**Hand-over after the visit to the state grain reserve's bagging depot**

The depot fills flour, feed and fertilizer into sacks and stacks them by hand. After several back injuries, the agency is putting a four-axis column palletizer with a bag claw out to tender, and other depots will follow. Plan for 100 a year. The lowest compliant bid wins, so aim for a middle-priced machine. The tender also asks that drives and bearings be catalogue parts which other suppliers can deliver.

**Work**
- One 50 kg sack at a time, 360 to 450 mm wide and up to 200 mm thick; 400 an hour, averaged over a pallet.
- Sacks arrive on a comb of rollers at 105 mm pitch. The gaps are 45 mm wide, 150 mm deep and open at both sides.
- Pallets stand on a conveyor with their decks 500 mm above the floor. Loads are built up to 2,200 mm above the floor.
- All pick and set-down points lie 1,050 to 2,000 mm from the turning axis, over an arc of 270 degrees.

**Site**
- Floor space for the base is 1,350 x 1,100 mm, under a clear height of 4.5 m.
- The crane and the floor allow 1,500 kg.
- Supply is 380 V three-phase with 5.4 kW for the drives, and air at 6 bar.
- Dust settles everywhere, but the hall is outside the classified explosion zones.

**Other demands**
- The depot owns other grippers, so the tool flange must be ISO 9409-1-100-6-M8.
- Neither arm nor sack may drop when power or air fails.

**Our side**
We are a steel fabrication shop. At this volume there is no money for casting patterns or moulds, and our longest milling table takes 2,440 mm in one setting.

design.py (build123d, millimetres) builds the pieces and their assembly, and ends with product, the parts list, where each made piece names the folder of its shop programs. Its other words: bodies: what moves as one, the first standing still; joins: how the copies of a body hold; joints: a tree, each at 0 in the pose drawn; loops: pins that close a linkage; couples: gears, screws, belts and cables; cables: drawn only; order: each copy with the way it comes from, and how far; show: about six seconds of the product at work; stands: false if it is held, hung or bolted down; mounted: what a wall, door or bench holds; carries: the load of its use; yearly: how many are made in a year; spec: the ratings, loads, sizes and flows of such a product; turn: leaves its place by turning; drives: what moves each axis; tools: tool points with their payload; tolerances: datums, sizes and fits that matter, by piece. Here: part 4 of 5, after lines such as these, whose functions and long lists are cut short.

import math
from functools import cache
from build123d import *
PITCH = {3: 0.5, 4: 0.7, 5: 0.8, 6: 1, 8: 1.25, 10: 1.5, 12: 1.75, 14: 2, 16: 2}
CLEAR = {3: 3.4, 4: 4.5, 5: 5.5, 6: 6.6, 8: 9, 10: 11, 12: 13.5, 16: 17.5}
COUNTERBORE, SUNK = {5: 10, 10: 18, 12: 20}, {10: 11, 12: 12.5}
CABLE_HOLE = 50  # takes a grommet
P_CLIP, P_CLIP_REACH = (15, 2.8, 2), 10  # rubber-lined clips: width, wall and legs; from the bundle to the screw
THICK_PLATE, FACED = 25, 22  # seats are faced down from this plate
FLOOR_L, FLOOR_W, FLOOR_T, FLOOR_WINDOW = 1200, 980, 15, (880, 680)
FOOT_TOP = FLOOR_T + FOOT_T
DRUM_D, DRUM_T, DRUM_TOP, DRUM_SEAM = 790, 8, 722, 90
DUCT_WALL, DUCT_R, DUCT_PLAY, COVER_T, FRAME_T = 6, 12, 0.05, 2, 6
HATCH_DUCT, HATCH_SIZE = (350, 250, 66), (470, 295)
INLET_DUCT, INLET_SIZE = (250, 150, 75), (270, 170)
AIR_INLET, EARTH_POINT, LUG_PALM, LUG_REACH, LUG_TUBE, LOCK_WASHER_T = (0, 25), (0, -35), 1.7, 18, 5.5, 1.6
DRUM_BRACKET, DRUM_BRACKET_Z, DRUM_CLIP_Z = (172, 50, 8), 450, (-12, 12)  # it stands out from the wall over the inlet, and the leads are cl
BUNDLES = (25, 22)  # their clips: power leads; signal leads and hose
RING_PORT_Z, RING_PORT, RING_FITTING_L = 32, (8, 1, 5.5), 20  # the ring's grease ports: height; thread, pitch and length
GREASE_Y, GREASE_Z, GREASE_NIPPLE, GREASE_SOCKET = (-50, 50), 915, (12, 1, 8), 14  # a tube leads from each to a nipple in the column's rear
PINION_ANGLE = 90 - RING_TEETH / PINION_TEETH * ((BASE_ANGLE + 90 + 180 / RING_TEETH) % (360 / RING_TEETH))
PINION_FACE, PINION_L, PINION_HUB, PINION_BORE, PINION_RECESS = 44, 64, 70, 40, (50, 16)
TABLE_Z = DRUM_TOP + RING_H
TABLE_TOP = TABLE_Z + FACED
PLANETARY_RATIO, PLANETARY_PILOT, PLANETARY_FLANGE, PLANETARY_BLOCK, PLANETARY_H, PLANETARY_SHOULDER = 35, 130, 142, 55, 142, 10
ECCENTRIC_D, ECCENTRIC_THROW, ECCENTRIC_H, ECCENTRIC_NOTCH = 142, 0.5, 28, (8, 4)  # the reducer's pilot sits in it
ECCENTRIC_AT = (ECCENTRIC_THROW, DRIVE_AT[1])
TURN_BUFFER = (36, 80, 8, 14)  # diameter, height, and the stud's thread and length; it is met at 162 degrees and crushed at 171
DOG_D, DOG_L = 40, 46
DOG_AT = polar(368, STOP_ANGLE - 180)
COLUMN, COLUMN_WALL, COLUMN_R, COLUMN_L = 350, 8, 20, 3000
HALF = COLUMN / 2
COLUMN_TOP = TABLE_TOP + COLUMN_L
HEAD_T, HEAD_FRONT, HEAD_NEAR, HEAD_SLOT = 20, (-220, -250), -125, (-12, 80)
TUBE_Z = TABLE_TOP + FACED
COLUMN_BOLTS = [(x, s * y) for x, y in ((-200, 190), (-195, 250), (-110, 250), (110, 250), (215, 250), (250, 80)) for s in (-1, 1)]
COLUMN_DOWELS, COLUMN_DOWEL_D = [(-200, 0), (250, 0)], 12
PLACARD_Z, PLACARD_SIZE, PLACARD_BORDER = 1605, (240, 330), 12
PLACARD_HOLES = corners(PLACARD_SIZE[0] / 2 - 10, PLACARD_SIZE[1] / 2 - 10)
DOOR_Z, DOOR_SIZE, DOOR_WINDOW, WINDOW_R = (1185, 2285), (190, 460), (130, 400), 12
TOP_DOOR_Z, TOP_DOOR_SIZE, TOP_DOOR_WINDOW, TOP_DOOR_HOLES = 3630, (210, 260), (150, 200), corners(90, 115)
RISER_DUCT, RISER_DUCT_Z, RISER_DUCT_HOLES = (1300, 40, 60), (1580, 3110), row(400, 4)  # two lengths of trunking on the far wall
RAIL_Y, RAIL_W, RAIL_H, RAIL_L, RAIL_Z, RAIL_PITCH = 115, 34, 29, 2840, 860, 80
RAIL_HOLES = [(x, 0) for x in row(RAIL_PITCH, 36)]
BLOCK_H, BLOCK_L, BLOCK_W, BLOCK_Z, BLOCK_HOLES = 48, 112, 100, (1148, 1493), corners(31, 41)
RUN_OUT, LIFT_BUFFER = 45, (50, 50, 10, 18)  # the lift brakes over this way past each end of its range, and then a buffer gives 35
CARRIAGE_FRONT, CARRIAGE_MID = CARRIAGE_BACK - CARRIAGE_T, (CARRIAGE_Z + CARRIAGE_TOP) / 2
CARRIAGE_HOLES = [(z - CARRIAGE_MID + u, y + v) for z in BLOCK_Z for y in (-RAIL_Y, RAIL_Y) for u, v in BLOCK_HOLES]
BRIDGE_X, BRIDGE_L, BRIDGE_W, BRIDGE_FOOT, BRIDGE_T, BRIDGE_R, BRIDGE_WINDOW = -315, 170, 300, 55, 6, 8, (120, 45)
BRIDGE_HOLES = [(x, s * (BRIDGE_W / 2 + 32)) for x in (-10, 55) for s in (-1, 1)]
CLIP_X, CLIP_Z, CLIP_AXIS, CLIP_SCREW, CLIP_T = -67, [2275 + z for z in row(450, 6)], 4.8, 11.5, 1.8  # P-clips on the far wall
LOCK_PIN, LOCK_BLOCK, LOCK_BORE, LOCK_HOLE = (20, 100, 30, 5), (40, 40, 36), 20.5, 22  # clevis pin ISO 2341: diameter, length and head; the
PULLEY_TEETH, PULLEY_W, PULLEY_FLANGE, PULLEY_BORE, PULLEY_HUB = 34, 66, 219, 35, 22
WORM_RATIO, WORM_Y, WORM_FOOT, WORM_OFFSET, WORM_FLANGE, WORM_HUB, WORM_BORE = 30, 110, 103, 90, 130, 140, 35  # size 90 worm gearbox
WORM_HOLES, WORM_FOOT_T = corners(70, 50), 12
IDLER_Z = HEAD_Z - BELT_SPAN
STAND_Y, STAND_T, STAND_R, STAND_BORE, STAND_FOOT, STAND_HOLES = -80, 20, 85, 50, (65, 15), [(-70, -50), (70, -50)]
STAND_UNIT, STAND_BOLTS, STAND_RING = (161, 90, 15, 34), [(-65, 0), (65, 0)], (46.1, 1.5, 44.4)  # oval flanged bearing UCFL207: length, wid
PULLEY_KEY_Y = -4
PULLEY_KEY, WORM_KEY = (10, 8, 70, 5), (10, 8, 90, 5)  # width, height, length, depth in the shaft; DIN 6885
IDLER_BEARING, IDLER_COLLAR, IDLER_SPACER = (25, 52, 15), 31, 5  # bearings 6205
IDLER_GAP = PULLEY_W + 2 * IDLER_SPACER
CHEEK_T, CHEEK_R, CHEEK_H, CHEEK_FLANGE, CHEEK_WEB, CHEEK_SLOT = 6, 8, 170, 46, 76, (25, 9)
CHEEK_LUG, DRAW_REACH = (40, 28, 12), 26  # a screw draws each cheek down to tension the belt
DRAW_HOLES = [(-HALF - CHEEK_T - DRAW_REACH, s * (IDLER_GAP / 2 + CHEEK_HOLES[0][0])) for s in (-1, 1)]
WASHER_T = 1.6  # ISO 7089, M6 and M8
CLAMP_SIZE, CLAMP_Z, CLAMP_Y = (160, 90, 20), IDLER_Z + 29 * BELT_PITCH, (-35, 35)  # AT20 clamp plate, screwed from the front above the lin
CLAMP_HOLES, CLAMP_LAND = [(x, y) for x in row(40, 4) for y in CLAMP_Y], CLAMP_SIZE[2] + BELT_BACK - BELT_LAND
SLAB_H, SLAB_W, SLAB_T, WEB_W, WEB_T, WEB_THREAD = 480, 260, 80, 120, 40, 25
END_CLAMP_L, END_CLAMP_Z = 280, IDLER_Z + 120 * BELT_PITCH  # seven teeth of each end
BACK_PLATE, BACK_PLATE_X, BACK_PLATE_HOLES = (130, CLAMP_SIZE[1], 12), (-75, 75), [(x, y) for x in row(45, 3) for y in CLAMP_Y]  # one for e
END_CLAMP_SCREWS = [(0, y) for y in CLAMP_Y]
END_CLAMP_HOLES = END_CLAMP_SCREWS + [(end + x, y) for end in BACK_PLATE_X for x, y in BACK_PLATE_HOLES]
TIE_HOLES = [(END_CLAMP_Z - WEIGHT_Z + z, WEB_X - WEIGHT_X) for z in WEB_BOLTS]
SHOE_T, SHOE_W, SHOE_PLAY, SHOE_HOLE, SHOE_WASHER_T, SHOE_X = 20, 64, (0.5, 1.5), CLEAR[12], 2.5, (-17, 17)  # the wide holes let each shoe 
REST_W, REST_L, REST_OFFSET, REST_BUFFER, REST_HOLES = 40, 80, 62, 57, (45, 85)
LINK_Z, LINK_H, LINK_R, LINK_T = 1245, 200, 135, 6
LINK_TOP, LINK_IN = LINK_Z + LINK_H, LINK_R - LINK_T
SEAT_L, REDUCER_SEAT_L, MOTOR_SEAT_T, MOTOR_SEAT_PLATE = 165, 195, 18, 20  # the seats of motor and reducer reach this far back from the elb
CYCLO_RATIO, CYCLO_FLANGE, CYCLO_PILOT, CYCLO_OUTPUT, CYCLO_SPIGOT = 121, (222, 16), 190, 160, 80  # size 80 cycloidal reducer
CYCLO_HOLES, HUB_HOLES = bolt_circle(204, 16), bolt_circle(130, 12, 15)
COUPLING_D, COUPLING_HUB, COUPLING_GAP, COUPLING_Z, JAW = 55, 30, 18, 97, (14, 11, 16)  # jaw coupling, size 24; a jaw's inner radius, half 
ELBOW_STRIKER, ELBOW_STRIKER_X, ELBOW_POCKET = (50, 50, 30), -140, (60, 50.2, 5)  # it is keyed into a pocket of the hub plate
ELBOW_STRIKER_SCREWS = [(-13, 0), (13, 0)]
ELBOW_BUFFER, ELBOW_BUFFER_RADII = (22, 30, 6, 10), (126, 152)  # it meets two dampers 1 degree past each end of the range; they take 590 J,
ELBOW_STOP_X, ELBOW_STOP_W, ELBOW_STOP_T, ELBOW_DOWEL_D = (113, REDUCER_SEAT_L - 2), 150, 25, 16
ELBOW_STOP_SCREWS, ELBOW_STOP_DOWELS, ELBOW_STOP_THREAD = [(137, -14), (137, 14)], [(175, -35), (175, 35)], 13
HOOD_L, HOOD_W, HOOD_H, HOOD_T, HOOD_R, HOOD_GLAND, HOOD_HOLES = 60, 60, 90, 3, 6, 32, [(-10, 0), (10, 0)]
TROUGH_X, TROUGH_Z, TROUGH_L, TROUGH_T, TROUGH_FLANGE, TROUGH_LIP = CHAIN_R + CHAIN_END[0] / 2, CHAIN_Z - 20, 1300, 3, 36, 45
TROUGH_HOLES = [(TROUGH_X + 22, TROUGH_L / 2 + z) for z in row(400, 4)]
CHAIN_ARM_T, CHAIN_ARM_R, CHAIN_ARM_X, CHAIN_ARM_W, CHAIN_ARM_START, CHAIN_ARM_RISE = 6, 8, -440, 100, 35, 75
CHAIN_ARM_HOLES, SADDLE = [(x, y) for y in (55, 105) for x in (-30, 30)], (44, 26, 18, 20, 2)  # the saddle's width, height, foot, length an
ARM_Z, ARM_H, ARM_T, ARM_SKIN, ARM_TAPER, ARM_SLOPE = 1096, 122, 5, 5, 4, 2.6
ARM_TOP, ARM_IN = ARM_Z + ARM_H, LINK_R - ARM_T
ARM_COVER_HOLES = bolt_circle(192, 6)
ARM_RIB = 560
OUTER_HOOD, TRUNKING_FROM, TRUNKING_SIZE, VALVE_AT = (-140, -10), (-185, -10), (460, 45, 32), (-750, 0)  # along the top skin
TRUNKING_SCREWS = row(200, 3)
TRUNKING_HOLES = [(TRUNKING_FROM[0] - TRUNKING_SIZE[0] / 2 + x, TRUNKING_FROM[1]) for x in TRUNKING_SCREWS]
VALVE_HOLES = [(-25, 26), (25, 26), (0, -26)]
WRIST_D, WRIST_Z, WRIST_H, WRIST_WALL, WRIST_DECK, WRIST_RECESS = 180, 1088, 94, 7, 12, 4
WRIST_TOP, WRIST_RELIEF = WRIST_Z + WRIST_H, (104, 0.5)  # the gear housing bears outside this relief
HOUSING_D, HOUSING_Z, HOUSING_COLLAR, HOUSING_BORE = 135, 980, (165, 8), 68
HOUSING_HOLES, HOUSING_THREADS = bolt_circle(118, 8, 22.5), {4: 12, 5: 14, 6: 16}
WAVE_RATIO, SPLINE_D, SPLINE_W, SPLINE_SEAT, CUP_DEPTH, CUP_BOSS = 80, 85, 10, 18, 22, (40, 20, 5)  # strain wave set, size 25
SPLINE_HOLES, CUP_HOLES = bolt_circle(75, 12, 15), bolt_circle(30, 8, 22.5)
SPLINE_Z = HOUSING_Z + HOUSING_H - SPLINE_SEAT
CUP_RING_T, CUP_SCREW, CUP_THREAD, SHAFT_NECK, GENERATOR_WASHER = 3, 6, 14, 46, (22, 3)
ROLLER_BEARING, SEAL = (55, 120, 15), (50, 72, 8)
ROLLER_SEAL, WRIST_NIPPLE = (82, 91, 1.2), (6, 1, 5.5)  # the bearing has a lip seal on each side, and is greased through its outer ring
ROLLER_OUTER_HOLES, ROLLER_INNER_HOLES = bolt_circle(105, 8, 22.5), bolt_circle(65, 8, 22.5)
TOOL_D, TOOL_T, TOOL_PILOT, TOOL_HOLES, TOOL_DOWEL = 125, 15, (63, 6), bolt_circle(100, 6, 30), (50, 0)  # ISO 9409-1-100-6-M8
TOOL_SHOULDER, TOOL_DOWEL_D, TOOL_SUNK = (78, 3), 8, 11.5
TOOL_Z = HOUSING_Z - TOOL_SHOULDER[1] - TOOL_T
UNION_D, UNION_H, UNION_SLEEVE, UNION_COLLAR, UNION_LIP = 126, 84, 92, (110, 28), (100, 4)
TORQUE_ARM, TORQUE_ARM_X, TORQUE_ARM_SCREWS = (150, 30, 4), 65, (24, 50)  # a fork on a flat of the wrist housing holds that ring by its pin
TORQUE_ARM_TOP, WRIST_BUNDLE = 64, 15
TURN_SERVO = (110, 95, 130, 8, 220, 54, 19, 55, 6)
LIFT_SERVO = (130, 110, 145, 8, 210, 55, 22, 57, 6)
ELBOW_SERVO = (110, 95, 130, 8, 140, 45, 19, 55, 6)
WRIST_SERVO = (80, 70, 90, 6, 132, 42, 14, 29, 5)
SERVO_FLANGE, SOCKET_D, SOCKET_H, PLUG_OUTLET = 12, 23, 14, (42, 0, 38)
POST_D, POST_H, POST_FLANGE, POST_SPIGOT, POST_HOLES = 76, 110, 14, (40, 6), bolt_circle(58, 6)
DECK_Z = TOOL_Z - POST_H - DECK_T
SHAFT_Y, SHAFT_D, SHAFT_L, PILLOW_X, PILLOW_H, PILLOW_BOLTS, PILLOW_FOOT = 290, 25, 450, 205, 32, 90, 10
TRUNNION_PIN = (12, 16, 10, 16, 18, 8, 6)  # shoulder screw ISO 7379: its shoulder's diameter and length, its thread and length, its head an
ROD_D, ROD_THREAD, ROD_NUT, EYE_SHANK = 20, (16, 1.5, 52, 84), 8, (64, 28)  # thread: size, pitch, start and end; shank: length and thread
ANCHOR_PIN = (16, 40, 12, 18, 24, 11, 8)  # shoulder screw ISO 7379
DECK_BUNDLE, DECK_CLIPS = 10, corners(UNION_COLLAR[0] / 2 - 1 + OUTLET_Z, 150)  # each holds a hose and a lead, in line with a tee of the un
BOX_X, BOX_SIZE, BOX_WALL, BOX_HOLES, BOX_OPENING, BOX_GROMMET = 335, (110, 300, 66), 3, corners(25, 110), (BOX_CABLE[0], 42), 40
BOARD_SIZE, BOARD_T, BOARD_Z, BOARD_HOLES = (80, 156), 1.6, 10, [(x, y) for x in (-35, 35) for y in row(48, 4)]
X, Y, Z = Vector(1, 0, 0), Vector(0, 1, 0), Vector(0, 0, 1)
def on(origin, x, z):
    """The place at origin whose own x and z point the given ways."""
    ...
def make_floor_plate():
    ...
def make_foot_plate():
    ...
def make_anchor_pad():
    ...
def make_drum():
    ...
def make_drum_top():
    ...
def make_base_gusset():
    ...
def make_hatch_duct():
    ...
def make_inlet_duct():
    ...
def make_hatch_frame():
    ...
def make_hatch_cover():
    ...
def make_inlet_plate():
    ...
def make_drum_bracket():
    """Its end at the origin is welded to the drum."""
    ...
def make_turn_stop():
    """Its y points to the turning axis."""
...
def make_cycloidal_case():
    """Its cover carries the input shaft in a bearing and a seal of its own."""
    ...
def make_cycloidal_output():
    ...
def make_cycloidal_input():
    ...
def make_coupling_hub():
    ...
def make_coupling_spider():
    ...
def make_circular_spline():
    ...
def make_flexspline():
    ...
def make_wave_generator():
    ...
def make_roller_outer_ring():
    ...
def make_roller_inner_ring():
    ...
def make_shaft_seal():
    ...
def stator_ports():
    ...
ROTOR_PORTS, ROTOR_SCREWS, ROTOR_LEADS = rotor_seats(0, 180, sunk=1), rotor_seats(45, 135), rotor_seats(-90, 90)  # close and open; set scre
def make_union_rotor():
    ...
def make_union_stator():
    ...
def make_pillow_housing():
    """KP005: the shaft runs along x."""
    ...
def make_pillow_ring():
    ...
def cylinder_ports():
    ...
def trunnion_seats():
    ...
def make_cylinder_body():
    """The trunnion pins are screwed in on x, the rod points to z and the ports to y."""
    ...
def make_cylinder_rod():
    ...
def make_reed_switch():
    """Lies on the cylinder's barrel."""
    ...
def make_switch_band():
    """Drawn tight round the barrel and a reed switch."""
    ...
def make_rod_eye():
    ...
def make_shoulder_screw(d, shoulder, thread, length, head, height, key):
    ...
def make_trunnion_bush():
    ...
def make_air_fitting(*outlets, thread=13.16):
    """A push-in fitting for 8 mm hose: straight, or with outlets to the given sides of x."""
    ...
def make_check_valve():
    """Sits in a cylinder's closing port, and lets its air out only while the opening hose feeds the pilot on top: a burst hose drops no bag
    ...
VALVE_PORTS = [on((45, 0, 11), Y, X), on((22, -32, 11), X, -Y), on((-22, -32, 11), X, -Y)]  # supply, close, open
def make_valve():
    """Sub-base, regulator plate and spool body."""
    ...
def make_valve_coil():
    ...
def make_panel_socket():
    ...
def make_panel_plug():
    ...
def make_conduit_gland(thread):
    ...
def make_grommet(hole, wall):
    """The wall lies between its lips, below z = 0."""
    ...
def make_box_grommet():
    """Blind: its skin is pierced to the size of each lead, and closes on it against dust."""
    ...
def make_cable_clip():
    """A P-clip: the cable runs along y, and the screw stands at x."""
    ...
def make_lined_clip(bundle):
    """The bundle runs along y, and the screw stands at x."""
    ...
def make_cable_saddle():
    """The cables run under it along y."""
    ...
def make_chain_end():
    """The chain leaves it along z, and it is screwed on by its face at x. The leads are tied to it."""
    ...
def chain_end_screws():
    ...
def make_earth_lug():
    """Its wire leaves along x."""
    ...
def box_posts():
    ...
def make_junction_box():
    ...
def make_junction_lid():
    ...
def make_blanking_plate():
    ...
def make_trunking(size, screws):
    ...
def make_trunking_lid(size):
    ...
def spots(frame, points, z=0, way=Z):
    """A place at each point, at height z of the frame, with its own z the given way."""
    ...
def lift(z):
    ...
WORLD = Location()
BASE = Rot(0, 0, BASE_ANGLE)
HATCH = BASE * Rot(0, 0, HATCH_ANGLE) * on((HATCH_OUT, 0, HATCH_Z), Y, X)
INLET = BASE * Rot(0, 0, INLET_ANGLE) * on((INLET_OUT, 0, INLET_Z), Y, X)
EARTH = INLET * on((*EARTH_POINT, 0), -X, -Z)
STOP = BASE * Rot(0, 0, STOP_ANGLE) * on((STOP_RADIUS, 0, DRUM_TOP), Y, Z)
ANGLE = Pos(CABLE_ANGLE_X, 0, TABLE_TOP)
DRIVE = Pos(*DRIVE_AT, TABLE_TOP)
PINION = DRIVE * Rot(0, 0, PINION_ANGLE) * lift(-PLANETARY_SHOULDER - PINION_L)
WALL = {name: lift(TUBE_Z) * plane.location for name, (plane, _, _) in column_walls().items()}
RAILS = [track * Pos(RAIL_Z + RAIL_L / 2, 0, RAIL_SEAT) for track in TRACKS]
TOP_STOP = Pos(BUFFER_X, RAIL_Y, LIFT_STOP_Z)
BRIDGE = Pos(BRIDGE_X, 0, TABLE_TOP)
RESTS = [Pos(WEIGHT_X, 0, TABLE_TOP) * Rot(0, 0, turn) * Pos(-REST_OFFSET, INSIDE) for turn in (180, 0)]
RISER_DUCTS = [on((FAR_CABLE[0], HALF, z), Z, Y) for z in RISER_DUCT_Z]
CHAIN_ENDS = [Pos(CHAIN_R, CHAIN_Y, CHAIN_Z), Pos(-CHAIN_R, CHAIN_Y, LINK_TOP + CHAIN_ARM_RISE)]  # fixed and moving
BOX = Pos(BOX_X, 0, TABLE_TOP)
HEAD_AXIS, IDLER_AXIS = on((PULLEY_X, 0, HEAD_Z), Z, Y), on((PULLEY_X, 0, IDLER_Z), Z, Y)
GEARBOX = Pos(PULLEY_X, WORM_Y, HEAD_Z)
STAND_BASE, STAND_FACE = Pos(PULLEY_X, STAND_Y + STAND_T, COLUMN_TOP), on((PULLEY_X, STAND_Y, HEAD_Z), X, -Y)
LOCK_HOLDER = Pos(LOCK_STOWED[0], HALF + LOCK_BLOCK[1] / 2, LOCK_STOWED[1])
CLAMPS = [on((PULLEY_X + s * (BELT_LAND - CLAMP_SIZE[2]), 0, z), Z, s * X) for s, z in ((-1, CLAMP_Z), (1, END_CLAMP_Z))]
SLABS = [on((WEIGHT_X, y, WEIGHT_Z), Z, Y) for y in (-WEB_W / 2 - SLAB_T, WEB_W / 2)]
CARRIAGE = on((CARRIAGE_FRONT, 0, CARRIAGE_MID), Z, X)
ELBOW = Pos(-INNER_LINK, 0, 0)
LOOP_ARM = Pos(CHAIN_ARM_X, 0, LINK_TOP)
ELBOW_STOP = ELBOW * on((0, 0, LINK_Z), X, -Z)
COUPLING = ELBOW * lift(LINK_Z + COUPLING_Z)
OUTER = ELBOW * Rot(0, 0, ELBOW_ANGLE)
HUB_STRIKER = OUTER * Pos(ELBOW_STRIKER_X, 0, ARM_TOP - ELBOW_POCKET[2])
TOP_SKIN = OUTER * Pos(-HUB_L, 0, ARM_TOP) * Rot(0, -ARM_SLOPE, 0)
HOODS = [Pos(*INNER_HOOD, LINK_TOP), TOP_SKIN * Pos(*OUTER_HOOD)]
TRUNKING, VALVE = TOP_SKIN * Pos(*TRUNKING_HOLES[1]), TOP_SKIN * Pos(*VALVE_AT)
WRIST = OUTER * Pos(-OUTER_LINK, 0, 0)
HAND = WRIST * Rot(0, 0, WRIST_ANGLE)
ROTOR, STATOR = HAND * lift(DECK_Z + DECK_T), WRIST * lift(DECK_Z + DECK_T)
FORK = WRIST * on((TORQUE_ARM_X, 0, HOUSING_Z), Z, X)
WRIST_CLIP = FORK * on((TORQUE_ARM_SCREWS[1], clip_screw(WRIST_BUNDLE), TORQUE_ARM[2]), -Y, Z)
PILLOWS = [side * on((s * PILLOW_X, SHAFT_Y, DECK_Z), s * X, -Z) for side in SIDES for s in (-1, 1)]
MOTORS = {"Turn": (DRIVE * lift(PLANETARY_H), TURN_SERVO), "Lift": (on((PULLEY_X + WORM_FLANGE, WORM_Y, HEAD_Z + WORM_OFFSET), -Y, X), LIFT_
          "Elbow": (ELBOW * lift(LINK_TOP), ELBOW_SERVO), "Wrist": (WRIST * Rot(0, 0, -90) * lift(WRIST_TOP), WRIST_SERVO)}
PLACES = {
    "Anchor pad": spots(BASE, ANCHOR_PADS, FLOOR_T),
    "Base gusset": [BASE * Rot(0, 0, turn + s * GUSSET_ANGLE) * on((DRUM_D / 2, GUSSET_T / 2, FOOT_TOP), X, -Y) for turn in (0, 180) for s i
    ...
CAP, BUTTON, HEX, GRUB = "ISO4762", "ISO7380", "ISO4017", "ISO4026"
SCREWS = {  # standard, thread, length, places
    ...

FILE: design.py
    "Column bolt": (HEX, 16, 70, spots(WORLD, COLUMN_BOLTS, TUBE_Z)),
    "Rail screw": (CAP, 8, 30, [spot for rail in RAILS for spot in spots(rail, RAIL_HOLES, RAIL_H - 12)]),
    "Rest screw": (CAP, 8, 25, [rest * on((0, COLUMN_WALL, z), X, Y) for rest in RESTS for z in REST_HOLES]),
    "Bridge screw": (CAP, 10, 25, spots(BRIDGE, BRIDGE_HOLES, BRIDGE_T)),
    "Placard screw": (BUTTON, 4, 10, spots(WALL["near"] * Pos(0, PLACARD_Z), PLACARD_HOLES, 2 * COVER_T)),
    "Door screw": (BUTTON, 5, 10, spots(WALL["rear"], column_walls()["rear"][1][5], COVER_T)),
    "Switch screw": (CAP, 6, 14, [washer * lift(WASHER_T) for washer in PLACES["Switch washer"]]),
    "Clip screw": (BUTTON, 5, 8, [clip * Pos(CLIP_SCREW, 0, CLIP_T) for clip in PLACES["Cable clip"]]),
    "Trough screw": (CAP, 6, 12, [on((x, HALF + TROUGH_T, TROUGH_Z + z), X, Y) for x, z in TROUGH_HOLES]),
    "Chain screw": (CAP, 5, 16, [end * hole * lift(plate) for end, plate in zip(CHAIN_ENDS, (TROUGH_T, CHAIN_ARM_T)) for hole in chain_end_screws()]),
    "Column trunking screw": (BUTTON, 4, 10, [duct * Pos(x, 0, 2) for duct in RISER_DUCTS for x in RISER_DUCT_HOLES]),
    "Box screw": (CAP, 6, 16, spots(BOX, BOX_HOLES, BOX_WALL)),
    "Board screw": (CAP, 3, 8, spots(BOX, BOARD_HOLES, BOARD_Z + BOARD_T)),
    "Lid screw": (BUTTON, 4, 16, spots(BOX, box_posts(), BOX_SIZE[2] + 6)),
    "Gearbox screw": (CAP, 12, 30, spots(GEARBOX, WORM_HOLES, WORM_FOOT_T - WORM_FOOT)),
    "Stand screw": (CAP, 10, 35, spots(STAND_BASE, STAND_HOLES, STAND_FOOT[1])),
    "Stand bolt": (HEX, 14, 35, spots(STAND_FACE, STAND_BOLTS, STAND_UNIT[2])),
    "Stand set screw": (GRUB, 8, 8, [STAND_FACE * tip * lift(8) for tip in stand_set_screws()]),
    "Head shaft screw": (CAP, 10, 25, spots(HEAD_AXIS, [(0, 0)], WORM_Y + WORM_HUB / 2 + 5)),
    "Pulley set screw": (GRUB, 8, 12, [HEAD_AXIS * on((PULLEY_BORE / 2 + 12, 0, -(PULLEY_W + PULLEY_HUB) / 2), Y, X)]),
    "Axle screw": (CAP, 10, 20, [IDLER_AXIS * on((0, 0, s * (IDLER_GAP / 2 + CHEEK_T)), X, s * Z) for s in (-1, 1)]),
    "Cheek screw": (CAP, 8, 16, [washer * lift(WASHER_T) for washer in PLACES["Cheek washer"]]),
    "Draw screw": (CAP, 10, 60, spots(WORLD, DRAW_HOLES, IDLER_Z - CHEEK_H / 2 + CHEEK_LUG[2])),
    "Carriage clamp screw": (CAP, 8, 40, spots(CARRIAGE, carriage_clamp_holes(), 0, -Z)),
    "Weight clamp screw": (CAP, 8, 40, spots(CLAMPS[1], END_CLAMP_SCREWS, CLAMP_LAND)),
    "Back plate screw": (CAP, 8, 50, [spot for plate in PLACES["Back plate"] for spot in spots(plate, BACK_PLATE_HOLES, BACK_PLATE[2])]),
    "Weight bolt": (CAP, 16, 100, spots(SLABS[0], TIE_HOLES, 0, -Z) + spots(SLABS[1], TIE_HOLES, SLAB_T)),
    "Shoe screw": (CAP, 10, 40, [washer * lift(SHOE_WASHER_T) for washer in PLACES["Shoe washer"]]),
    "Carriage screw": (CAP, 10, 35, spots(CARRIAGE, CARRIAGE_HOLES, 0, -Z)),
    "Loop arm screw": (CAP, 6, 14, spots(LOOP_ARM, CHAIN_ARM_HOLES[:2], CHAIN_ARM_T + SADDLE[4]) + spots(LOOP_ARM, CHAIN_ARM_HOLES[2:], CHAIN_ARM_T)),
    "Inner hood screw": (BUTTON, 5, 10, spots(HOODS[0], HOOD_HOLES, HOOD_T)),
    "Reducer screw": (CAP, 8, 35, spots(ELBOW, CYCLO_HOLES, LINK_Z - CYCLO_FLANGE[1], -Z)),
    "Coupling set screw": (GRUB, 6, 12, [hub * on((ELBOW_SERVO[6] / 2 + 0.42 * ELBOW_SERVO[8] + 12, 0, COUPLING_HUB / 2), Y, X) for hub in PLACES["Coupling hub"]]),
    "Elbow stop screw": (CAP, 10, 35, spots(ELBOW_STOP, ELBOW_STOP_SCREWS, ELBOW_STOP_T - SUNK[10])),
    "Hub screw": (CAP, 10, 40, spots(OUTER, HUB_HOLES, ARM_TOP - FACED, -Z)),
    "Striker screw": (CAP, 10, 35, spots(HUB_STRIKER, ELBOW_STRIKER_SCREWS, ELBOW_STRIKER[2] - SUNK[10])),
    "Hub cover screw": (BUTTON, 5, 8, spots(OUTER, ARM_COVER_HOLES, ARM_Z - COVER_T, -Z)),
    "Outer hood screw": (BUTTON, 5, 10, spots(HOODS[1], HOOD_HOLES, HOOD_T)),
    "Trunking screw": (BUTTON, 4, 8, spots(TOP_SKIN, TRUNKING_HOLES, 2)),
    "Valve screw": (CAP, 5, 30, spots(VALVE, VALVE_HOLES, 22)),
    "Housing screw": (CAP, 6, 25, spots(WRIST, HOUSING_HOLES, WRIST_TOP)),
    "Spline screw": (CAP, 4, 20, spots(WRIST, SPLINE_HOLES, SPLINE_Z + SPLINE_W)),
    "Outer ring screw": (CAP, 5, 20, spots(WRIST, ROLLER_OUTER_HOLES, HOUSING_Z + 5.4, -Z)),
    "Inner ring screw": (CAP, 5, 20, spots(HAND, ROLLER_INNER_HOLES, TOOL_Z + TOOL_SUNK, -Z)),
    "Cup screw": (CAP, CUP_SCREW, 20, spots(HAND, CUP_HOLES, SPLINE_Z - CUP_DEPTH + CUP_BOSS[2] + CUP_RING_T)),
    "Generator screw": (CAP, 5, 16, spots(WRIST, [(0, 0)], SPLINE_Z - GENERATOR_WASHER[1], -Z)),
    "Tool screw": (CAP, 8, 25, spots(HAND, TOOL_HOLES, TOOL_Z - POST_FLANGE, -Z)),
    "Union set screw": (GRUB, 6, 16, [ROTOR * seat * lift(16 - (UNION_COLLAR[0] - POST_D) / 2) for seat in ROTOR_SCREWS]),
    "Torque arm screw": (CAP, 6, 16, [FORK * Pos(x, 0, TORQUE_ARM[2] + legs) for x, legs in zip(TORQUE_ARM_SCREWS, (0, P_CLIP[2]))]),
    "Deck clip screw": (CAP, 6, 14, spots(ROTOR, deck_clip_holes(), P_CLIP[2])),
    "Post screw": (CAP, 8, 30, spots(HAND, POST_HOLES, DECK_Z, -Z)),
    "Anchor screw": (CAP, 8, 30, spots(HAND, deck_anchor_holes(), DECK_Z, -Z)),
    "Pillow screw": (CAP, 8, 20, [spot for pillow in PILLOWS for spot in spots(pillow, [(0, -PILLOW_BOLTS / 2), (0, PILLOW_BOLTS / 2)], PILLOW_FOOT)]),
    "Pillow set screw": (GRUB, 4, 4, [ring * on((SHAFT_D / 2 + 4, 0, 13.5), Y, X) for ring in PLACES["Pillow ring"]]),
    **{f"{name} motor screw": (CAP, servo[3], 25 if servo[3] == 8 else 20, spots(frame, servo_holes(servo), SERVO_FLANGE)) for name, (frame, servo) in MOTORS.items()},
}
PLACES.update({name: screw[3] for name, screw in SCREWS.items()})


def copies(name, piece):
    return [place * piece for place in PLACES[name]]


def screws(name):
    return copies(name, make_screw(*SCREWS[name][:3]))


if __name__ == "__main__":
    assembly = Compound(children=[
        BASE * make_floor_plate(),  # Floor plate-1
        BASE * lift(FLOOR_T) * make_foot_plate(),  # Foot plate-1
        *copies("Anchor pad", make_anchor_pad()),  # Anchor pad
        BASE * Rot(0, 0, DRUM_SEAM) * lift(FOOT_TOP) * make_drum(),  # Drum-1
        BASE * lift(DRUM_TOP - FACED) * make_drum_top(),  # Drum top-1
        *copies("Base gusset", make_base_gusset()),  # Base gusset
        HATCH * lift(-HATCH_DUCT[2]) * make_hatch_duct(),  # Hatch duct-1
        HATCH * make_hatch_frame(),  # Hatch frame-1
        HATCH * lift(FRAME_T) * make_hatch_cover(),  # Hatch cover-1
        *screws("Hatch screw"),  # Hatch screw
        INLET * lift(-INLET_DUCT[2]) * make_inlet_duct(),  # Inlet duct-1
        INLET * make_inlet_plate(),  # Inlet plate-1
        BASE * on((DRUM_D / 2 - DRUM_T, DRUM_BRACKET[2] / 2, DRUM_BRACKET_Z), X, -Y) * make_drum_bracket(),  # Drum bracket-1
        *copies("Power clip", make_lined_clip(BUNDLES[0])),  # Power clip
        *copies("Signal clip", make_lined_clip(BUNDLES[1])),  # Signal clip
        *screws("Drum clip screw"),  # Drum clip screw
        *copies("Panel socket", make_panel_socket()),  # Panel socket
        *copies("Panel plug", make_panel_plug()),  # Panel plug
        *screws("Socket screw"),  # Socket screw
        EARTH * make_earth_lug(),  # Earth lug-1
        EARTH * lift(LUG_PALM) * make_ring(6.1, 11.8, LOCK_WASHER_T),  # Earth lock washer-1
        *screws("Earth screw"),  # Earth screw
        INLET * Pos(*AIR_INLET, FRAME_T) * make_air_fitting(thread=16),  # Air union-1
        *screws("Levelling screw"),  # Levelling screw
        *copies("Levelling nut", make_nut(16, 24, 14.8)),  # Levelling nut
        STOP * make_turn_stop(),  # Turn stop-1
        *copies("Turn buffer", make_buffer(*TURN_BUFFER)),  # Turn buffer
        BASE * lift(DRUM_TOP) * make_slewing_outer_ring(),  # Slewing outer ring-1
        *screws("Ring screw"),  # Ring screw

        lift(DRUM_TOP) * make_slewing_inner_ring(),  # Slewing inner ring-1
        lift(TABLE_Z) * make_turntable(),  # Turntable-1
        *screws("Table screw"),  # Table screw
        Pos(*DOG_AT, TABLE_Z - DOG_L) * make_stop_dog(),  # Stop dog-1
        *copies("Ring fitting", make_ring_fitting()),  # Ring fitting
        ANGLE * make_cable_angle(),  # Cable angle-1
        *screws("Angle screw"),  # Angle screw
        *screws("Angle clip screw"),  # Angle clip screw
        Pos(*ECCENTRIC_AT, TABLE_TOP - ECCENTRIC_H) * make_eccentric(),  # Eccentric-1
        *screws("Eccentric screw"),  # Eccentric screw
        DRIVE * make_planetary_flange(),  # Planetary flange-1
        DRIVE * make_planetary_case(),  # Planetary case-1
        DRIVE * make_planetary_input(),  # Planetary input-1
        DRIVE * Rot(0, 0, PINION_ANGLE) * make_planetary_output(),  # Planetary output-1
        *screws("Planetary screw"),  # Planetary screw
        PINION * make_pinion(),  # Pinion-1
        *copies("End washer", make_end_washer()),  # End washer
        *screws("Pinion screw"),  # Pinion screw
        MOTORS["Turn"][0] * make_servo_case(TURN_SERVO),  # Turn motor-1
        MOTORS["Turn"][0] * make_servo_rotor(TURN_SERVO),  # Turn rotor-1
        *screws("Turn motor screw"),  # Turn motor screw
        *copies("Motor plug", make_motor_plug()),  # Motor plug

        lift(TABLE_TOP) * make_column_foot(),  # Column foot-1
        lift(TUBE_Z) * make_near_column_half(),  # Near column half-1
        lift(TUBE_Z) * make_far_column_half(),  # Far column half-1
        lift(COLUMN_TOP - HEAD_T) * make_head_plate(),  # Head plate-1
        *copies("Column gusset", make_column_gusset()),  # Column gusset
        *copies("Guide bar", make_guide_bar()),  # Guide bar
        *copies("Rail pad", make_rail_pad()),  # Rail pad
        *copies("Lifting pad", make_lifting_pad()),  # Lifting pad
        *copies("Lifting lug", make_lifting_lug()),  # Lifting lug
        *copies("Lock block", make_lock_block()),  # Lock block
        LOCK_HOLDER * lift(LOCK_BLOCK[2]) * make_service_pin(),  # Service pin-1
        *copies("Grease nipple", make_grease_nipple(GREASE_NIPPLE, 17, GREASE_SOCKET)),  # Grease nipple
        *copies("Column dowel", make_dowel(COLUMN_DOWEL_D, 40)),  # Column dowel
        *screws("Column bolt"),  # Column bolt
        *copies("Rail", make_rail()),  # Rail
        *screws("Rail screw"),  # Rail screw
        TOP_STOP * make_lift_stop(),  # Lift stop-1
        BRIDGE * make_buffer_bridge(),  # Buffer bridge-1
        *screws("Bridge screw"),  # Bridge screw
        *copies("Lift buffer", make_buffer(*LIFT_BUFFER)),  # Lift buffer
        *copies("Buffer post", make_buffer_post()),  # Buffer post
        *copies("Weight rest", make_weight_rest()),  # Weight rest
        *screws("Rest screw"),  # Rest screw
        WALL["near"] * Pos(0, PLACARD_Z) * make_placard(),  # Placard-1
        WALL["near"] * Pos(0, PLACARD_Z, COVER_T) * make_placard_frame(),  # Placard frame-1
        *screws("Placard screw"),  # Placard screw
        WALL["rear"] * Pos(0, DOOR_Z[0]) * make_column_cover(),  # Column cover-1
        WALL["rear"] * Pos(0, DOOR_Z[1]) * make_column_cover(),  # Middle cover-1
        WALL["rear"] * Pos(0, TOP_DOOR_Z) * make_top_cover(),  # Top cover-1
        *screws("Door screw"),  # Door screw
        *copies("Switch plate", make_switch_plate()),  # Switch plate
        *copies("Switch washer", make_ring(6.4, 12, WASHER_T)),  # Switch washer
        *screws("Switch screw"),  # Switch screw
        *copies("Cable clip", make_cable_clip()),  # Cable clip
        *screws("Clip screw"),  # Clip screw
        *copies("Limit switch", make_proximity_switch()),  # Limit switch
        *copies("Switch nut", make_nut(12, 18, 6)),  # Switch nut
        lift(TROUGH_Z) * make_chain_trough(),  # Chain trough-1
        *screws("Trough screw"),  # Trough screw
        *copies("Chain end", make_chain_end()),  # Chain end
        *screws("Chain screw"),  # Chain screw
        *copies("Column trunking", make_trunking(RISER_DUCT, RISER_DUCT_HOLES)),  # Column trunking
        *screws("Column trunking screw"),  # Column trunking screw
        *copies("Column trunking lid", make_trunking_lid(RISER_DUCT)),  # Column trunking lid
        *copies("Column grommet", make_grommet(CABLE_HOLE, COLUMN_WALL)),  # Column grommet
        BOX * make_junction_box(),  # Junction box-1
        *copies("Box grommet", make_box_grommet()),  # Box grommet
        *copies("Blanking plate", make_blanking_plate()),  # Blanking plate
        *screws("Box screw"),  # Box screw
        BOX * lift(BOARD_Z) * make_signal_board(),  # Signal board-1
        *screws("Board screw"),  # Board screw
        BOX * lift(BOX_SIZE[2]) * make_junction_lid(),  # Junction lid-1
        *screws("Lid screw"),  # Lid screw

        GEARBOX * make_worm_case(),  # Worm case-1
        *screws("Gearbox screw"),  # Gearbox screw
        MOTORS["Lift"][0] * make_worm(),  # Worm-1
        HEAD_AXIS * lift(WORM_Y) * make_worm_wheel(),  # Worm wheel-1
        MOTORS["Lift"][0] * make_servo_case(LIFT_SERVO),  # Lift motor-1
        MOTORS["Lift"][0] * make_servo_rotor(LIFT_SERVO),  # Lift rotor-1
        *screws("Lift motor screw"),  # Lift motor screw
        HEAD_AXIS * make_head_shaft(),  # Head shaft-1
        HEAD_AXIS * on((PULLEY_BORE / 2 - PULLEY_KEY[3], 0, PULLEY_KEY_Y), Z, X) * make_key(*PULLEY_KEY),  # Pulley key-1
        HEAD_AXIS * on((WORM_BORE / 2 - WORM_KEY[3], 0, WORM_Y), Z, X) * make_key(*WORM_KEY),  # Worm key-1
        *screws("Head shaft screw"),  # Head shaft screw
        HEAD_AXIS * make_head_pulley(),  # Head pulley-1
        *screws("Pulley set screw"),  # Pulley set screw
        STAND_FACE * lift(-STAND_T) * make_bearing_stand(),  # Bearing stand-1
        STAND_BASE * make_stand_foot(),  # Stand foot-1
        *screws("Stand screw"),  # Stand screw
        STAND_FACE * make_stand_housing(),  # Stand housing-1
        *screws("Stand bolt"),  # Stand bolt
        STAND_FACE * make_stand_ring(),  # Stand inner ring-1
        *screws("Stand set screw"),  # Stand set screw

        IDLER_AXIS * make_return_pulley(),  # Return pulley-1
        IDLER_AXIS * make_idler_axle(),  # Idler axle-1
        *copies("Idler inner ring", make_ring(IDLER_BEARING[0], 33.6, IDLER_BEARING[2], IDLER_BEARING[0])),  # Idler inner ring
        *copies("Idler outer ring", make_ring(34.2, *IDLER_BEARING[1:], IDLER_BEARING[1])),  # Idler outer ring
        *copies("Idler spacer", make_idler_spacer()),  # Idler spacer
        *copies("Idler cheek", make_idler_cheek()),  # Idler cheek
        *copies("Cheek lug", make_cheek_lug()),  # Cheek lug
        *screws("Draw screw"),  # Draw screw
        *copies("Draw nut", make_nut(10, 16, 8.4)),  # Draw nut
        *screws("Axle screw"),  # Axle screw
        *copies("Cheek washer", make_ring(8.4, 16, WASHER_T)),  # Cheek washer
        *screws("Cheek screw"),  # Cheek screw
        IDLER_AXIS * make_lift_belt(),  # Lift belt-1
        CLAMPS[0] * make_belt_clamp(CLAMP_SIZE[0], CLAMP_HOLES, 8),  # Belt clamp-1
        CLAMPS[1] * make_belt_clamp(END_CLAMP_L, END_CLAMP_HOLES, CLEAR[8]),  # End clamp-1

        CLAMPS[1] * lift(-WEB_T) * make_weight_web(),  # Weight web-1
        *copies("Weight slab", make_weight_slab()),  # Weight slab
        *screws("Weight clamp screw"),  # Weight clamp screw
        *copies("Back plate", make_back_plate()),  # Back plate
        *screws("Back plate screw"),  # Back plate screw
        *screws("Weight bolt"),  # Weight bolt
        *copies("Weight shoe", make_weight_shoe()),  # Weight shoe
        *copies("Shoe washer", make_ring(10.5, 30, SHOE_WASHER_T)),  # Shoe washer
        *screws("Shoe screw"),  # Shoe screw

        *copies("Guide block", make_guide_block()),  # Guide block
        CARRIAGE * make_carriage_plate(),  # Carriage plate-1
        *copies("Striker", make_striker()),  # Striker
        *screws("Carriage screw"),  # Carriage screw
        *screws("Carriage clamp screw"),  # Carriage clamp screw
        ELBOW * lift(LINK_Z) * make_inner_wrap(),  # Inner wrap-1
        Pos(CARRIAGE_FRONT, 0, LINK_Z) * make_inner_bottom(),  # Inner bottom-1
        Pos(CARRIAGE_FRONT, 0, LINK_TOP - LINK_T) * make_inner_top(),  # Inner top-1
        *copies("Inner rib", make_inner_rib()),  # Inner rib
        *copies("Upper brace", make_upper_brace()),  # Upper brace
        *copies("Lower brace", make_lower_brace()),  # Lower brace
        ELBOW * on((0, 0, LINK_Z + FACED), X, -Z) * make_reducer_seat(),  # Reducer seat-1
        ELBOW * lift(LINK_TOP - MOTOR_SEAT_T) * make_motor_seat(),  # Motor seat-1
        LOOP_ARM * make_loop_arm(),  # Loop arm-1
        LOOP_ARM * Pos(0, CHAIN_ARM_HOLES[0][1], CHAIN_ARM_T) * make_cable_saddle(),  # Cable saddle-1
        *screws("Loop arm screw"),  # Loop arm screw
        *copies("Conduit hood", make_conduit_hood()),  # Conduit hood
        *copies("Hood gland", make_conduit_gland(HOOD_GLAND)),  # Hood gland
        *copies("Hood gland nut", make_nut(HOOD_GLAND, 41, 6)),  # Hood gland nut
        *screws("Inner hood screw"),  # Inner hood screw
        ELBOW * lift(LINK_Z) * make_cycloidal_case(),  # Cycloidal case-1
        ELBOW * lift(LINK_Z) * make_cycloidal_input(),  # Cycloidal input-1
        OUTER * lift(LINK_Z) * make_cycloidal_output(),  # Cycloidal output-1
        *screws("Reducer screw"),  # Reducer screw
        *copies("Coupling hub", make_coupling_hub()),  # Coupling hub
        COUPLING * lift(COUPLING_HUB) * make_coupling_spider(),  # Coupling spider-1
        *screws("Coupling set screw"),  # Coupling set screw
        ELBOW_STOP * make_elbow_stop(),  # Elbow stop-1
        *copies("Stop dowel", make_dowel(ELBOW_DOWEL_D, 40)),  # Stop dowel
        *screws("Elbow stop screw"),  # Elbow stop screw
        *copies("Elbow buffer", make_buffer(*ELBOW_BUFFER)),  # Elbow buffer
        MOTORS["Elbow"][0] * make_servo_case(ELBOW_SERVO),  # Elbow motor-1
        MOTORS["Elbow"][0] * make_servo_rotor(ELBOW_SERVO),  # Elbow rotor-1
        *screws("Elbow motor screw"),  # Elbow motor screw

        OUTER * lift(ARM_Z) * make_outer_wrap(),  # Outer wrap-1
        OUTER * lift(ARM_Z) * make_outer_bottom(),  # Outer bottom-1
        TOP_SKIN * make_outer_top(),  # Outer top-1
        OUTER * on((-ARM_RIB - ARM_SKIN, 0, ARM_Z + ARM_SKIN), Y, X) * make_outer_rib(),  # Outer rib-1
        OUTER * lift(ARM_TOP - FACED) * make_hub_plate(),  # Hub plate-1
        *screws("Hub screw"),  # Hub screw
        HUB_STRIKER * make_elbow_striker(),  # Elbow striker-1
        *screws("Striker screw"),  # Striker screw
        OUTER * lift(ARM_Z - COVER_T) * make_hub_cover(),  # Hub cover-1
        *screws("Hub cover screw"),  # Hub cover screw
        *screws("Outer hood screw"),  # Outer hood screw
        TRUNKING * make_trunking(TRUNKING_SIZE, TRUNKING_SCREWS),  # Trunking-1
        *screws("Trunking screw"),  # Trunking screw
        TRUNKING * lift(TRUNKING_SIZE[2] - 2) * make_trunking_lid(TRUNKING_SIZE),  # Trunking lid-1
        VALVE * make_valve(),  # Valve-1
        *copies("Valve coil", make_valve_coil()),  # Valve coil
        *copies("Valve fitting", make_air_fitting()),  # Valve fitting
        *screws("Valve screw"),  # Valve screw

        WRIST * lift(WRIST_Z) * make_wrist_head(),  # Wrist head-1
        WRIST * lift(HOUSING_Z) * make_wrist_housing(),  # Wrist housing-1
        *screws("Housing screw"),  # Housing screw
        WRIST * lift(SPLINE_Z) * make_circular_spline(),  # Circular spline-1
        *screws("Spline screw"),  # Spline screw
        HAND * lift(SPLINE_Z - CUP_DEPTH) * make_flexspline(),  # Flexspline-1
        HAND * lift(SPLINE_Z - CUP_DEPTH + CUP_BOSS[2]) * make_cup_ring(),  # Cup ring-1
        *screws("Cup screw"),  # Cup screw
        MOTORS["Wrist"][0] * lift(SPLINE_Z - WRIST_TOP) * make_wave_generator(),  # Wave generator-1
        WRIST * lift(SPLINE_Z - GENERATOR_WASHER[1]) * make_generator_washer(),  # Generator washer-1
        *screws("Generator screw"),  # Generator screw
        MOTORS["Wrist"][0] * make_servo_case(WRIST_SERVO),  # Wrist motor-1
        MOTORS["Wrist"][0] * make_servo_rotor(WRIST_SERVO),  # Wrist rotor-1
        *screws("Wrist motor screw"),  # Wrist motor screw
        WRIST * lift(HOUSING_Z + ROLLER_BEARING[2] + 2) * make_shaft_seal(),  # Shaft seal-1
        WRIST * lift(HOUSING_Z) * make_roller_outer_ring(),  # Roller outer ring-1
        *copies("Roller seal", make_ring(*ROLLER_SEAL)),  # Roller seal
        WRIST * lift(HOUSING_Z) * wrist_nipple_seat() * make_grease_nipple(WRIST_NIPPLE, 7),  # Wrist nipple-1
        *screws("Outer ring screw"),  # Outer ring screw
        HAND * lift(HOUSING_Z) * make_roller_inner_ring(),  # Roller inner ring-1
        *screws("Inner ring screw"),  # Inner ring screw
        HAND * lift(TOOL_Z) * make_wrist_shaft(),  # Wrist shaft-1

        HAND * Pos(*TOOL_DOWEL, TOOL_Z - 10) * make_dowel(TOOL_DOWEL_D, 20),  # Tool dowel-1
        HAND * lift(TOOL_Z - POST_H) * make_hand_post(),  # Hand post-1
        *screws("Tool screw"),  # Tool screw
        ROTOR * make_union_rotor(),  # Union rotor-1
        *screws("Union set screw"),  # Union set screw
        *copies("Union tee", make_air_fitting(-1, 1)),  # Union tee
        STATOR * make_union_stator(),  # Union stator-1
        *copies("Air elbow", make_air_fitting(1)),  # Air elbow
        FORK * make_torque_arm(),  # Torque arm-1
        WRIST_CLIP * make_lined_clip(WRIST_BUNDLE),  # Wrist clip-1
        *screws("Torque arm screw"),  # Torque arm screw
        HAND * lift(DECK_Z) * make_hand_deck(),  # Hand deck-1
        *screws("Post screw"),  # Post screw
        *copies("Deck clip", make_lined_clip(DECK_BUNDLE)),  # Deck clip
        *screws("Deck clip screw"),  # Deck clip screw
        *copies("Rod anchor", make_rod_anchor()),  # Rod anchor
        *screws("Anchor screw"),  # Anchor screw
        *copies("Anchor pin", make_shoulder_screw(*ANCHOR_PIN)),  # Anchor pin
        *copies("Pillow housing", make_pillow_housing()),  # Pillow housing
        *copies("Pillow ring", make_pillow_ring()),  # Pillow ring
        *screws("Pillow screw"),  # Pillow screw
        *screws("Pillow set screw"),  # Pillow set screw
        *copies("Claw shaft", make_claw_shaft()),  # Claw shaft
        *copies("Claw arm", make_claw_arm()),  # Claw arm
        *copies("Claw lever", make_claw_lever()),  # Claw lever
        *copies("Claw bar", make_claw_bar()),  # Claw bar
        *copies("Claw finger", make_claw_finger()),  # Claw finger
        *copies("Trunnion bush", make_trunnion_bush()),  # Trunnion bush
        *copies("Trunnion pin", make_shoulder_screw(*TRUNNION_PIN)),  # Trunnion pin
        *copies("Claw cylinder", make_cylinder_body()),  # Claw cylinder
        *copies("Cylinder rod", make_cylinder_rod()),  # Cylinder rod
        *copies("Reed switch", make_reed_switch()),  # Reed switch
        *copies("Switch band", make_switch_band()),  # Switch band
        *copies("Rod nut", make_nut(ROD_THREAD[0], 24, ROD_NUT)),  # Rod nut
        *copies("Rod eye", make_rod_eye()),  # Rod eye
        *copies("Air tee", make_air_fitting(-1, 1)),  # Air tee
        *copies("Check valve", make_check_valve()),  # Check valve
    ])


# The product: pieces, bodies, joints, cables and the order of assembly

STEEL, STAINLESS, ALUMINIUM = "mild steel S235", "stainless steel 304", "aluminium 6061-T6"
DARK, GREY, YELLOW = "#3c3e43 paint", "#9b9791 paint", "#e9b90f paint"


def every(*names):
    """All copies of the named pieces; a name with its number stands for that copy."""
    return [copy for name in names for copy in ([name] if name[-1].isdigit() else [f"{name}-{k + 1}" for k in range(len(PLACES.get(name, [name])))])]


def of_claw(side, *names):
    """The copies that belong to the near (0) or the far (1) claw."""
    return [copy for name in names for copy in every(name)[side * len(PLACES[name]) // 2:(side + 1) * len(PLACES[name]) // 2]]


def made(material, finish, *names):
    return {name: {"folder": name.lower().replace(" ", "_"), "material": material, "finish": finish} for name in names}


def bought(name, material, finish, grams, *threads, **more):
    return {"bought": name, "material": material, "finish": finish, "grams": grams, **({"threads": [t for group in threads for t in group]} if threads else {}), **more}


def point(frame, x=0, y=0, z=0):
    return [round(v, 3) for v in (frame * Pos(x, y, z)).position]


def way(frame, direction=Z):
    return [round(v, 6) for v in (frame * Pos(direction)).position - frame.position]


def thread(places, d, length, pitch=None, male=False):
    """Threads that run along each place's z: into the piece for a negative length."""
    return [{"male": male, "d": d, "pitch": pitch or PITCH[d], "from": point(place), "to": point(place, z=length)} for place in places]


def buffer_piece(name, material, finish, grams, size):
    return bought(name, material, finish, grams, thread([WORLD], size[2], -size[3], male=True))


def clip_piece(bundle, grams):
    return bought(f"rubber-lined cable clamp DIN 3016, for {bundle} mm, band {P_CLIP[0]} wide, M6", "steel and rubber", "zinc steel", grams)


def male_thread(size):
    d, pitch, length = size
    return thread([WORLD], d, -length, pitch, True)


def shoulder_piece(size, grams):
    d, shoulder, screw, length = size[:4]
    return bought(f"shoulder screw ISO7379 {d} x {shoulder}, M{screw}", "steel", "blackened steel", grams, thread([lift(-shoulder)], screw, -length, male=True))


def servo_pieces(name, title, servo, grams):
    return {f"{name} motor": bought(title, "aluminium and steel", "black paint", 0.78 * grams, thread(servo_sockets(servo), SOCKET_D, SOCKET_H, 1, True)),
            f"{name} rotor": bought(title, "steel and magnets", "bright steel", 0.22 * grams, thread([lift(-servo[7])], 5, 13))}


SLEWING = "four-point slewing ring 503 x 342 x 56, sealed, outer teeth module 5 x 99"
PLANETARY = "planetary reducer, flange 142, two stages, 35 to 1, 500 N m, 3 arcmin, shaft 40 on taper roller bearings for 9.4 kN"
WORM_BOX = "worm gearbox, size 90, 30 to 1, 410 N m and twice that in short peaks, hollow shaft 35, servo flange 130"
CYCLOIDAL = "cycloidal reducer, size 80, 121 to 1, 784 N m, sealed and greased, with angular contact main bearings and a keyed input shaft 19 in its own bearing"
STRAIN_WAVE = "strain wave reducer, cup set of size 25, boss for 8 x M6, Oldham hub bored 14 and keyed, 80 to 1, 63 N m"
GUIDE = "profile rail and carriages 35, flanged, 2840 long, 49.5 kN"
ROLLER = "bolted crossed roller bearing 55 x 120 x 15, sealed on both sides, with grease groove, static 29.5 kN"
STAND = "two-bolt flanged ball bearing, sealed and self-aligning, shaft 35, bolts 130 apart, 25.7 kN"
UNION = "hollow rotary union, bore 76, two air passages G1/4 for 10 bar, with a slip ring of 6 ways, 24 V 2 A"
PILLOW = "pillow block bearing KP005, shaft 25, sealed on both sides"
CYLINDER = "round air cylinder 50 x 100, front cap tapped M10 for trunnion pins, magnetic piston, 1178 N at 6 bar"
AIR_VALVE = "pneumatic solenoid valve 5/2, G1/4, 24 V DC 3 W, two coils, on a sub-base with non-return valve, regulator and throttled silencers"
ENCLOSURE = "die-cast junction box 300 x 110 x 72, IP65, with lid and blanking plates"
CONNECTOR = "heavy-duty connector 16B, keyed, modular inserts, 500 V, 40 A for the phases and 10 A for brakes and signals"
CHANNEL = "PVC cable trunking 45 x 32 with slotted floor and snap lid"
WALL_CHANNEL = "PVC cable trunking 40 x 60 with slotted floor and snap lid"
G_QUARTER = thread([WORLD], 13.16, -7, 1.337, True)

PIECES = {
    **made(STEEL, DARK, "Floor plate", "Foot plate", "Anchor pad", "Drum", "Drum top", "Base gusset", "Hatch duct", "Hatch frame", "Inlet duct", "Inlet plate", "Drum bracket", "Turn stop", "Placard frame"),
    **made(STEEL, GREY, "Turntable", "Column foot", "Near column half", "Far column half", "Head plate", "Column gusset", "Rail pad", "Lifting pad", "Lifting lug", "Lift stop", "Buffer bridge", "Switch plate",
           "Chain trough", "Bearing stand", "Stand foot", "Idler cheek", "Cheek lug", "Conduit hood", "Weight slab", "Weight web", "Weight rest", "Guide bar", "Buffer post", "Stop dog",
           "Top cover", "Cable angle", "Lock block"),
    "Middle cover": made(STEEL, GREY, "Column cover")["Column cover"],
    **made(STEEL, YELLOW, "Carriage plate", "Inner wrap", "Inner bottom", "Inner top", "Inner rib", "Upper brace", "Lower brace", "Reducer seat", "Motor seat", "Loop arm",
           "Outer wrap", "Outer bottom", "Outer top", "Outer rib", "Hub plate", "Hub cover", "Wrist head", "Striker", "Elbow striker", "Torque arm"),
    **made(STEEL, "#77787a paint", "Hatch cover"),
    **made(STEEL, "black paint", "Column cover"),
    **made(STEEL, "zinc steel", "End washer", "Back plate", "Idler spacer", "Generator washer"),
    **made("steel C45", "zinc steel", "Wrist shaft"),
    **made(STEEL, "blackened steel", "Eccentric", "Elbow stop"),
    **made("steel C45", "blackened steel", "Idler axle", "Cup ring"),
    **made("alloy steel 42CrMo4", "blackened steel", "Head shaft"),
    **made("case-hardening steel 16MnCr5", "blackened steel", "Pinion"),
    **made("aluminium 5052-H32", "#e8dede paint", "Placard"),
    **made(ALUMINIUM, YELLOW, "Wrist housing"),
    **made(ALUMINIUM, "anodised aluminium", "Hand post", "Hand deck", "Rod anchor"),
    **made(STAINLESS, "stainless steel", "Claw shaft", "Claw arm", "Claw lever", "Claw bar", "Claw finger"),
    **made("acetal (POM)", "white plastic", "Weight shoe"),
    **made("FR4", "green", "Signal board"),

    **{name: {"bought": f"{standard} M{d}x{length}"} for name, (standard, d, length, _) in SCREWS.items()},
    "Levelling nut": {"bought": "ISO4032 M16"}, "Switch nut": {"bought": "ISO4035 M12x1"}, "Rod nut": {"bought": "ISO4035 M16x1.5"},
    "Stop dowel": {"bought": "ISO2338 16x40"}, "Draw nut": {"bought": "ISO4032 M10"}, "Switch washer": {"bought": "ISO7089 M6"},
    "Cheek washer": {"bought": "ISO7089 M8"}, "Column dowel": {"bought": "ISO2338 12x40"}, "Tool dowel": {"bought": "ISO2338 8x20"},
    "Idler inner ring": {"bought": "BEARING 6205"}, "Idler outer ring": {"bought": "BEARING 6205"},  # sealed on both sides: 6205-2RS
    "Shoe washer": bought("large washer ISO7093 M10, 30 x 2.5", "mild steel", "zinc steel", 12),
    "Earth lug": bought("bare ring terminal 6 mm2, M6", "copper, tinned", "tin", 2),
    "Earth lock washer": bought("spring lock washer M6, DIN 127 B, 6.1 x 11.8 x 1.6", "steel", "zinc steel", 1),
    "Pulley key": bought("parallel key DIN6885 A 10 x 8 x 70, steel C45", "steel C45", "bright steel", 43),
    "Worm key": bought("parallel key DIN6885 A 10 x 8 x 90, steel C45", "steel C45", "bright steel", 55),
    "Turn buffer": buffer_piece("crush damper 36 x 80, 28 kN over 56 mm, 1560 J, stud M8 x 14", "steel", "zinc steel", 275, TURN_BUFFER),
    "Elbow buffer": buffer_piece("crush damper 22 x 30, 19 kN over 17 mm, 320 J, stud M6 x 10", "steel", "zinc steel", 45, ELBOW_BUFFER),
    "Lift buffer": buffer_piece("cellular polyurethane buffer 50 x 50 on a steel plate, 100 J over 35 mm, stud M10 x 18", "TPU", "black rubber", 110, LIFT_BUFFER),
    "Service pin": bought("clevis pin ISO2341 B 20 x 100, 5 mm cross hole, zinc-plated", "steel", "zinc steel", 270),
    "Grease nipple": bought("bulkhead grease nipple M12 x 1, cone head, with a socket for 6 mm tube", "zinc steel", "zinc steel", 20, male_thread(GREASE_NIPPLE)),
    "Ring fitting": bought("high-pressure push-in fitting M8 x 1 for 6 mm grease tube, 150 bar", "brass", "nickel", 14, male_thread(RING_PORT)),
    "Wrist nipple": bought("straight cone-head grease nipple, thread M6", "zinc steel", "zinc steel", 3.1, male_thread(WRIST_NIPPLE)),
    "Coupling hub": bought("jaw coupling hub, size 24, bore 19, keyway", "aluminium", "aluminium", 200, thread([on((COUPLING_D / 2, 0, COUPLING_HUB / 2), Y, X)], 6, -15)),
    "Coupling spider": bought("jaw coupling spider, size 24, without backlash, 98 Shore A, 60 N m", "TPU", "red plastic", 25),
    "Cable saddle": bought("two-hole cable saddle 40 x 24, M6", "steel", "zinc steel", 38),
    "Cable clip": bought("one-piece steel cable clip for a 5 mm cable, 12 wide, M5", "steel", "zinc steel", 5),
    "Power clip": clip_piece(BUNDLES[0], 19), "Signal clip": clip_piece(BUNDLES[1], 17), "Wrist clip": clip_piece(WRIST_BUNDLE, 14), "Deck clip": clip_piece(DECK_BUNDLE, 11),

    **servo_pieces("Turn", "AC servo motor 110 frame, 1.8 kW, 6 N m, 3000 rpm, 380 V 4.5 A, thermal protector, brake 24 V, multi-turn absolute encoder 17 bit", TURN_SERVO, 8200),
    **servo_pieces("Lift", "AC servo motor 130 frame, 2 kW, 9.55 N m, 2000 rpm, 380 V 5.5 A, thermal protector, brake 24 V, multi-turn absolute encoder 17 bit", LIFT_SERVO, 11500),
    **servo_pieces("Elbow", "AC servo motor 110 frame, 1.2 kW, 4 N m, 3000 rpm, 380 V 3 A, thermal protector, brake 24 V, multi-turn absolute encoder 17 bit", ELBOW_SERVO, 6000),
    **servo_pieces("Wrist", "AC servo motor 80 frame, 0.4 kW, 1.27 N m, 3000 rpm, 380 V 1.3 A, thermal protector, brake 24 V 1.5 N m, multi-turn absolute encoder 17 bit", WRIST_SERVO, 2900),
    "Motor plug": bought("keyed angle plug M23, 630 V 30 A", "zinc", "black plastic", 130, thread([lift(3)], SOCKET_D, SOCKET_H - 3, 1)),
    "Slewing outer ring": bought(SLEWING, "alloy steel 42CrMo4", "blackened steel", 17000),
    "Slewing inner ring": bought(SLEWING, "alloy steel 42CrMo4", "blackened steel", 14500, thread(ring_ports(), RING_PORT[0], -8, RING_PORT[1])),
    "Planetary flange": bought(PLANETARY, "steel", "nickel", 6500),
    "Planetary case": bought(PLANETARY, "steel", "black paint", 4400, thread(spots(WORLD, servo_holes(TURN_SERVO), PLANETARY_H), 8, -18)),
    "Planetary input": bought(PLANETARY, "steel", "bright steel", 500),
    "Planetary output": bought(PLANETARY, "steel", "bright steel", 2900, thread([lift(-PLANETARY_SHOULDER - PINION_L + PINION_RECESS[1] + 1)], 10, 24)),
    "Rail": bought(GUIDE, "bearing steel", "ground steel", 17900),
    "Guide block": bought(GUIDE, "bearing steel", "#1f4a3c paint", 1560, thread(spots(WORLD, BLOCK_HOLES, BLOCK_H), 10, -18)),
    "Worm case": bought(WORM_BOX, "aluminium", "#55525a paint", 6200, thread(spots(on((WORM_FLANGE, 0, WORM_OFFSET), -Y, X), servo_holes(LIFT_SERVO)), 8, -14)),
    "Worm": bought(WORM_BOX, "steel", "bright steel", 1500),
    "Worm wheel": bought(WORM_BOX, "bronze and cast iron", "bronze", 5300),
    "Head pulley": bought("timing pulley AT20, 34 teeth, 50 mm belt, bore 35, keyway", "aluminium", "#2e2a2b paint", 4200,
                          thread([on((PULLEY_BORE / 2, 0, -(PULLEY_W + PULLEY_HUB) / 2), Y, X)], 8, 12.5)),
    "Return pulley": bought("timing idler pulley AT20, 34 teeth, 50 mm belt, seats 52", "aluminium", "#2e2a2b paint", 3900),
    "Lift belt": bought("open-ended timing belt AT20, 50 wide, 6600 long, polyurethane with steel cords, 11 kN", "TPU", "black rubber", 3200, flexible=True),
    "Belt clamp": bought("belt clamp plate AT20, 160 x 90 x 20, channel for a 50 mm belt, tapped M8", "aluminium", "aluminium", 700, thread(spots(WORLD, CLAMP_HOLES), 8, CLAMP_LAND)),
    "End clamp": bought("belt clamp plate AT20, 280 x 90 x 20, channel for a 50 mm belt", "aluminium", "aluminium", 1200),
    "Stand housing": bought(STAND, "cast iron", GREY, 1030),
    "Stand inner ring": bought(STAND, "bearing steel", "bright steel", 216, thread(stand_set_screws(), 8, 5.5)),
    "Limit switch": bought("inductive proximity switch M12, 4 mm range, PNP, normally closed, 24 V DC", "brass", "nickel", 35, thread([WORLD], 12, 45, 1, True)),
    "Cycloidal case": bought(CYCLOIDAL, "alloy steel", "blackened steel", 5300),
    "Cycloidal output": bought(CYCLOIDAL, "alloy steel", "bright steel", 8500, thread(spots(WORLD, HUB_HOLES, ARM_TOP - LINK_Z), 10, 22)),
    "Cycloidal input": bought(CYCLOIDAL, "alloy steel", "bright steel", 500),
    "Circular spline": bought(STRAIN_WAVE, "cast iron", "grey steel", 210),
    "Flexspline": bought(STRAIN_WAVE, "alloy steel", "bright steel", 84),
    "Wave generator": bought(STRAIN_WAVE, "bearing steel", "bright steel", 160),
    "Roller outer ring": bought(ROLLER, "bearing steel", "ground steel", 600),
    "Roller inner ring": bought(ROLLER, "bearing steel", "ground steel", 400, thread(spots(WORLD, ROLLER_INNER_HOLES), 5, ROLLER_BEARING[2])),
    "Roller seal": bought(ROLLER, "rubber NBR", "black rubber", 2),
    "Shaft seal": bought("rotary shaft seal 50 x 72 x 8, type A, nbr", "rubber NBR", "black rubber", 22),
    "Pillow housing": bought(PILLOW, "zinc", "zinc", 190),
    "Pillow ring": bought(PILLOW, "bearing steel", "bright steel", 100, thread([on((SHAFT_D / 2, 0, 13.5), Y, X)], 4, 4)),
    "Claw cylinder": bought(CYLINDER, "stainless steel 304 and aluminium", "aluminium", 900, thread(cylinder_ports(), 13.16, -8, 1.337),
                            thread(trunnion_seats(), TRUNNION_PIN[2], -TRUNNION_PIN[3] - 1.5)),
    "Cylinder rod": bought(CYLINDER, "stainless steel", "chrome", 600, thread([lift(ROD_THREAD[2])], ROD_THREAD[0], ROD_THREAD[3] - ROD_THREAD[2], ROD_THREAD[1], True)),
    "Reed switch": bought("cylinder reed switch 24 V DC 100 mA", "PA6", "black plastic", 4),
    "Switch band": bought("band clip 8 x 0.6 for a switch on a 50 mm round cylinder", "stainless steel", "stainless steel", 8, flexible=True),
    "Rod eye": bought("female rod end M16 x 1.5, bore 16, 28.5 kN", "steel", "zinc steel", 220, thread([lift(-EYE_SHANK[0])], ROD_THREAD[0], EYE_SHANK[1], ROD_THREAD[1])),
    "Anchor pin": shoulder_piece(ANCHOR_PIN, 112), "Trunnion pin": shoulder_piece(TRUNNION_PIN, 37),
    "Trunnion bush": bought("flanged polymer bush 12 x 14 x 13, flange 20", "PA6", "black plastic", 1),
    "Valve": bought(AIR_VALVE, "aluminium", "white paint", 620, thread(VALVE_PORTS, 13.16, -8, 1.337)),
    "Valve coil": bought(AIR_VALVE, "PA6 over copper", "black plastic", 80),
    "Valve fitting": bought("push-in fitting G1/4, 8 mm tube, 10 bar", "brass", "nickel", 18, G_QUARTER),
    **{name: bought("push-in branch tee G1/4, 8 mm tube, swivelling, 10 bar", "PBT and brass", "white plastic", 28, G_QUARTER) for name in ("Air tee", "Union tee")},
    "Check valve": bought("pilot-operated check valve G1/4, push-in for 8 mm tube, swivelling, 10 bar", "aluminium and brass", "nickel", 60, G_QUARTER),
    "Union rotor": bought(UNION, "stainless steel", "#55525a paint", 1800, thread(ROTOR_PORTS, 13.16, -8, 1.337), thread(ROTOR_SCREWS, 6, (POST_D - UNION_COLLAR[0]) / 2)),
    "Union stator": bought(UNION, "aluminium", "#55525a paint", 800, thread(stator_ports(), 13.16, -8, 1.337)),
    "Air elbow": bought("push-in elbow G1/4, 8 mm tube, swivelling, 10 bar", "PBT and brass", "white plastic", 22, G_QUARTER),
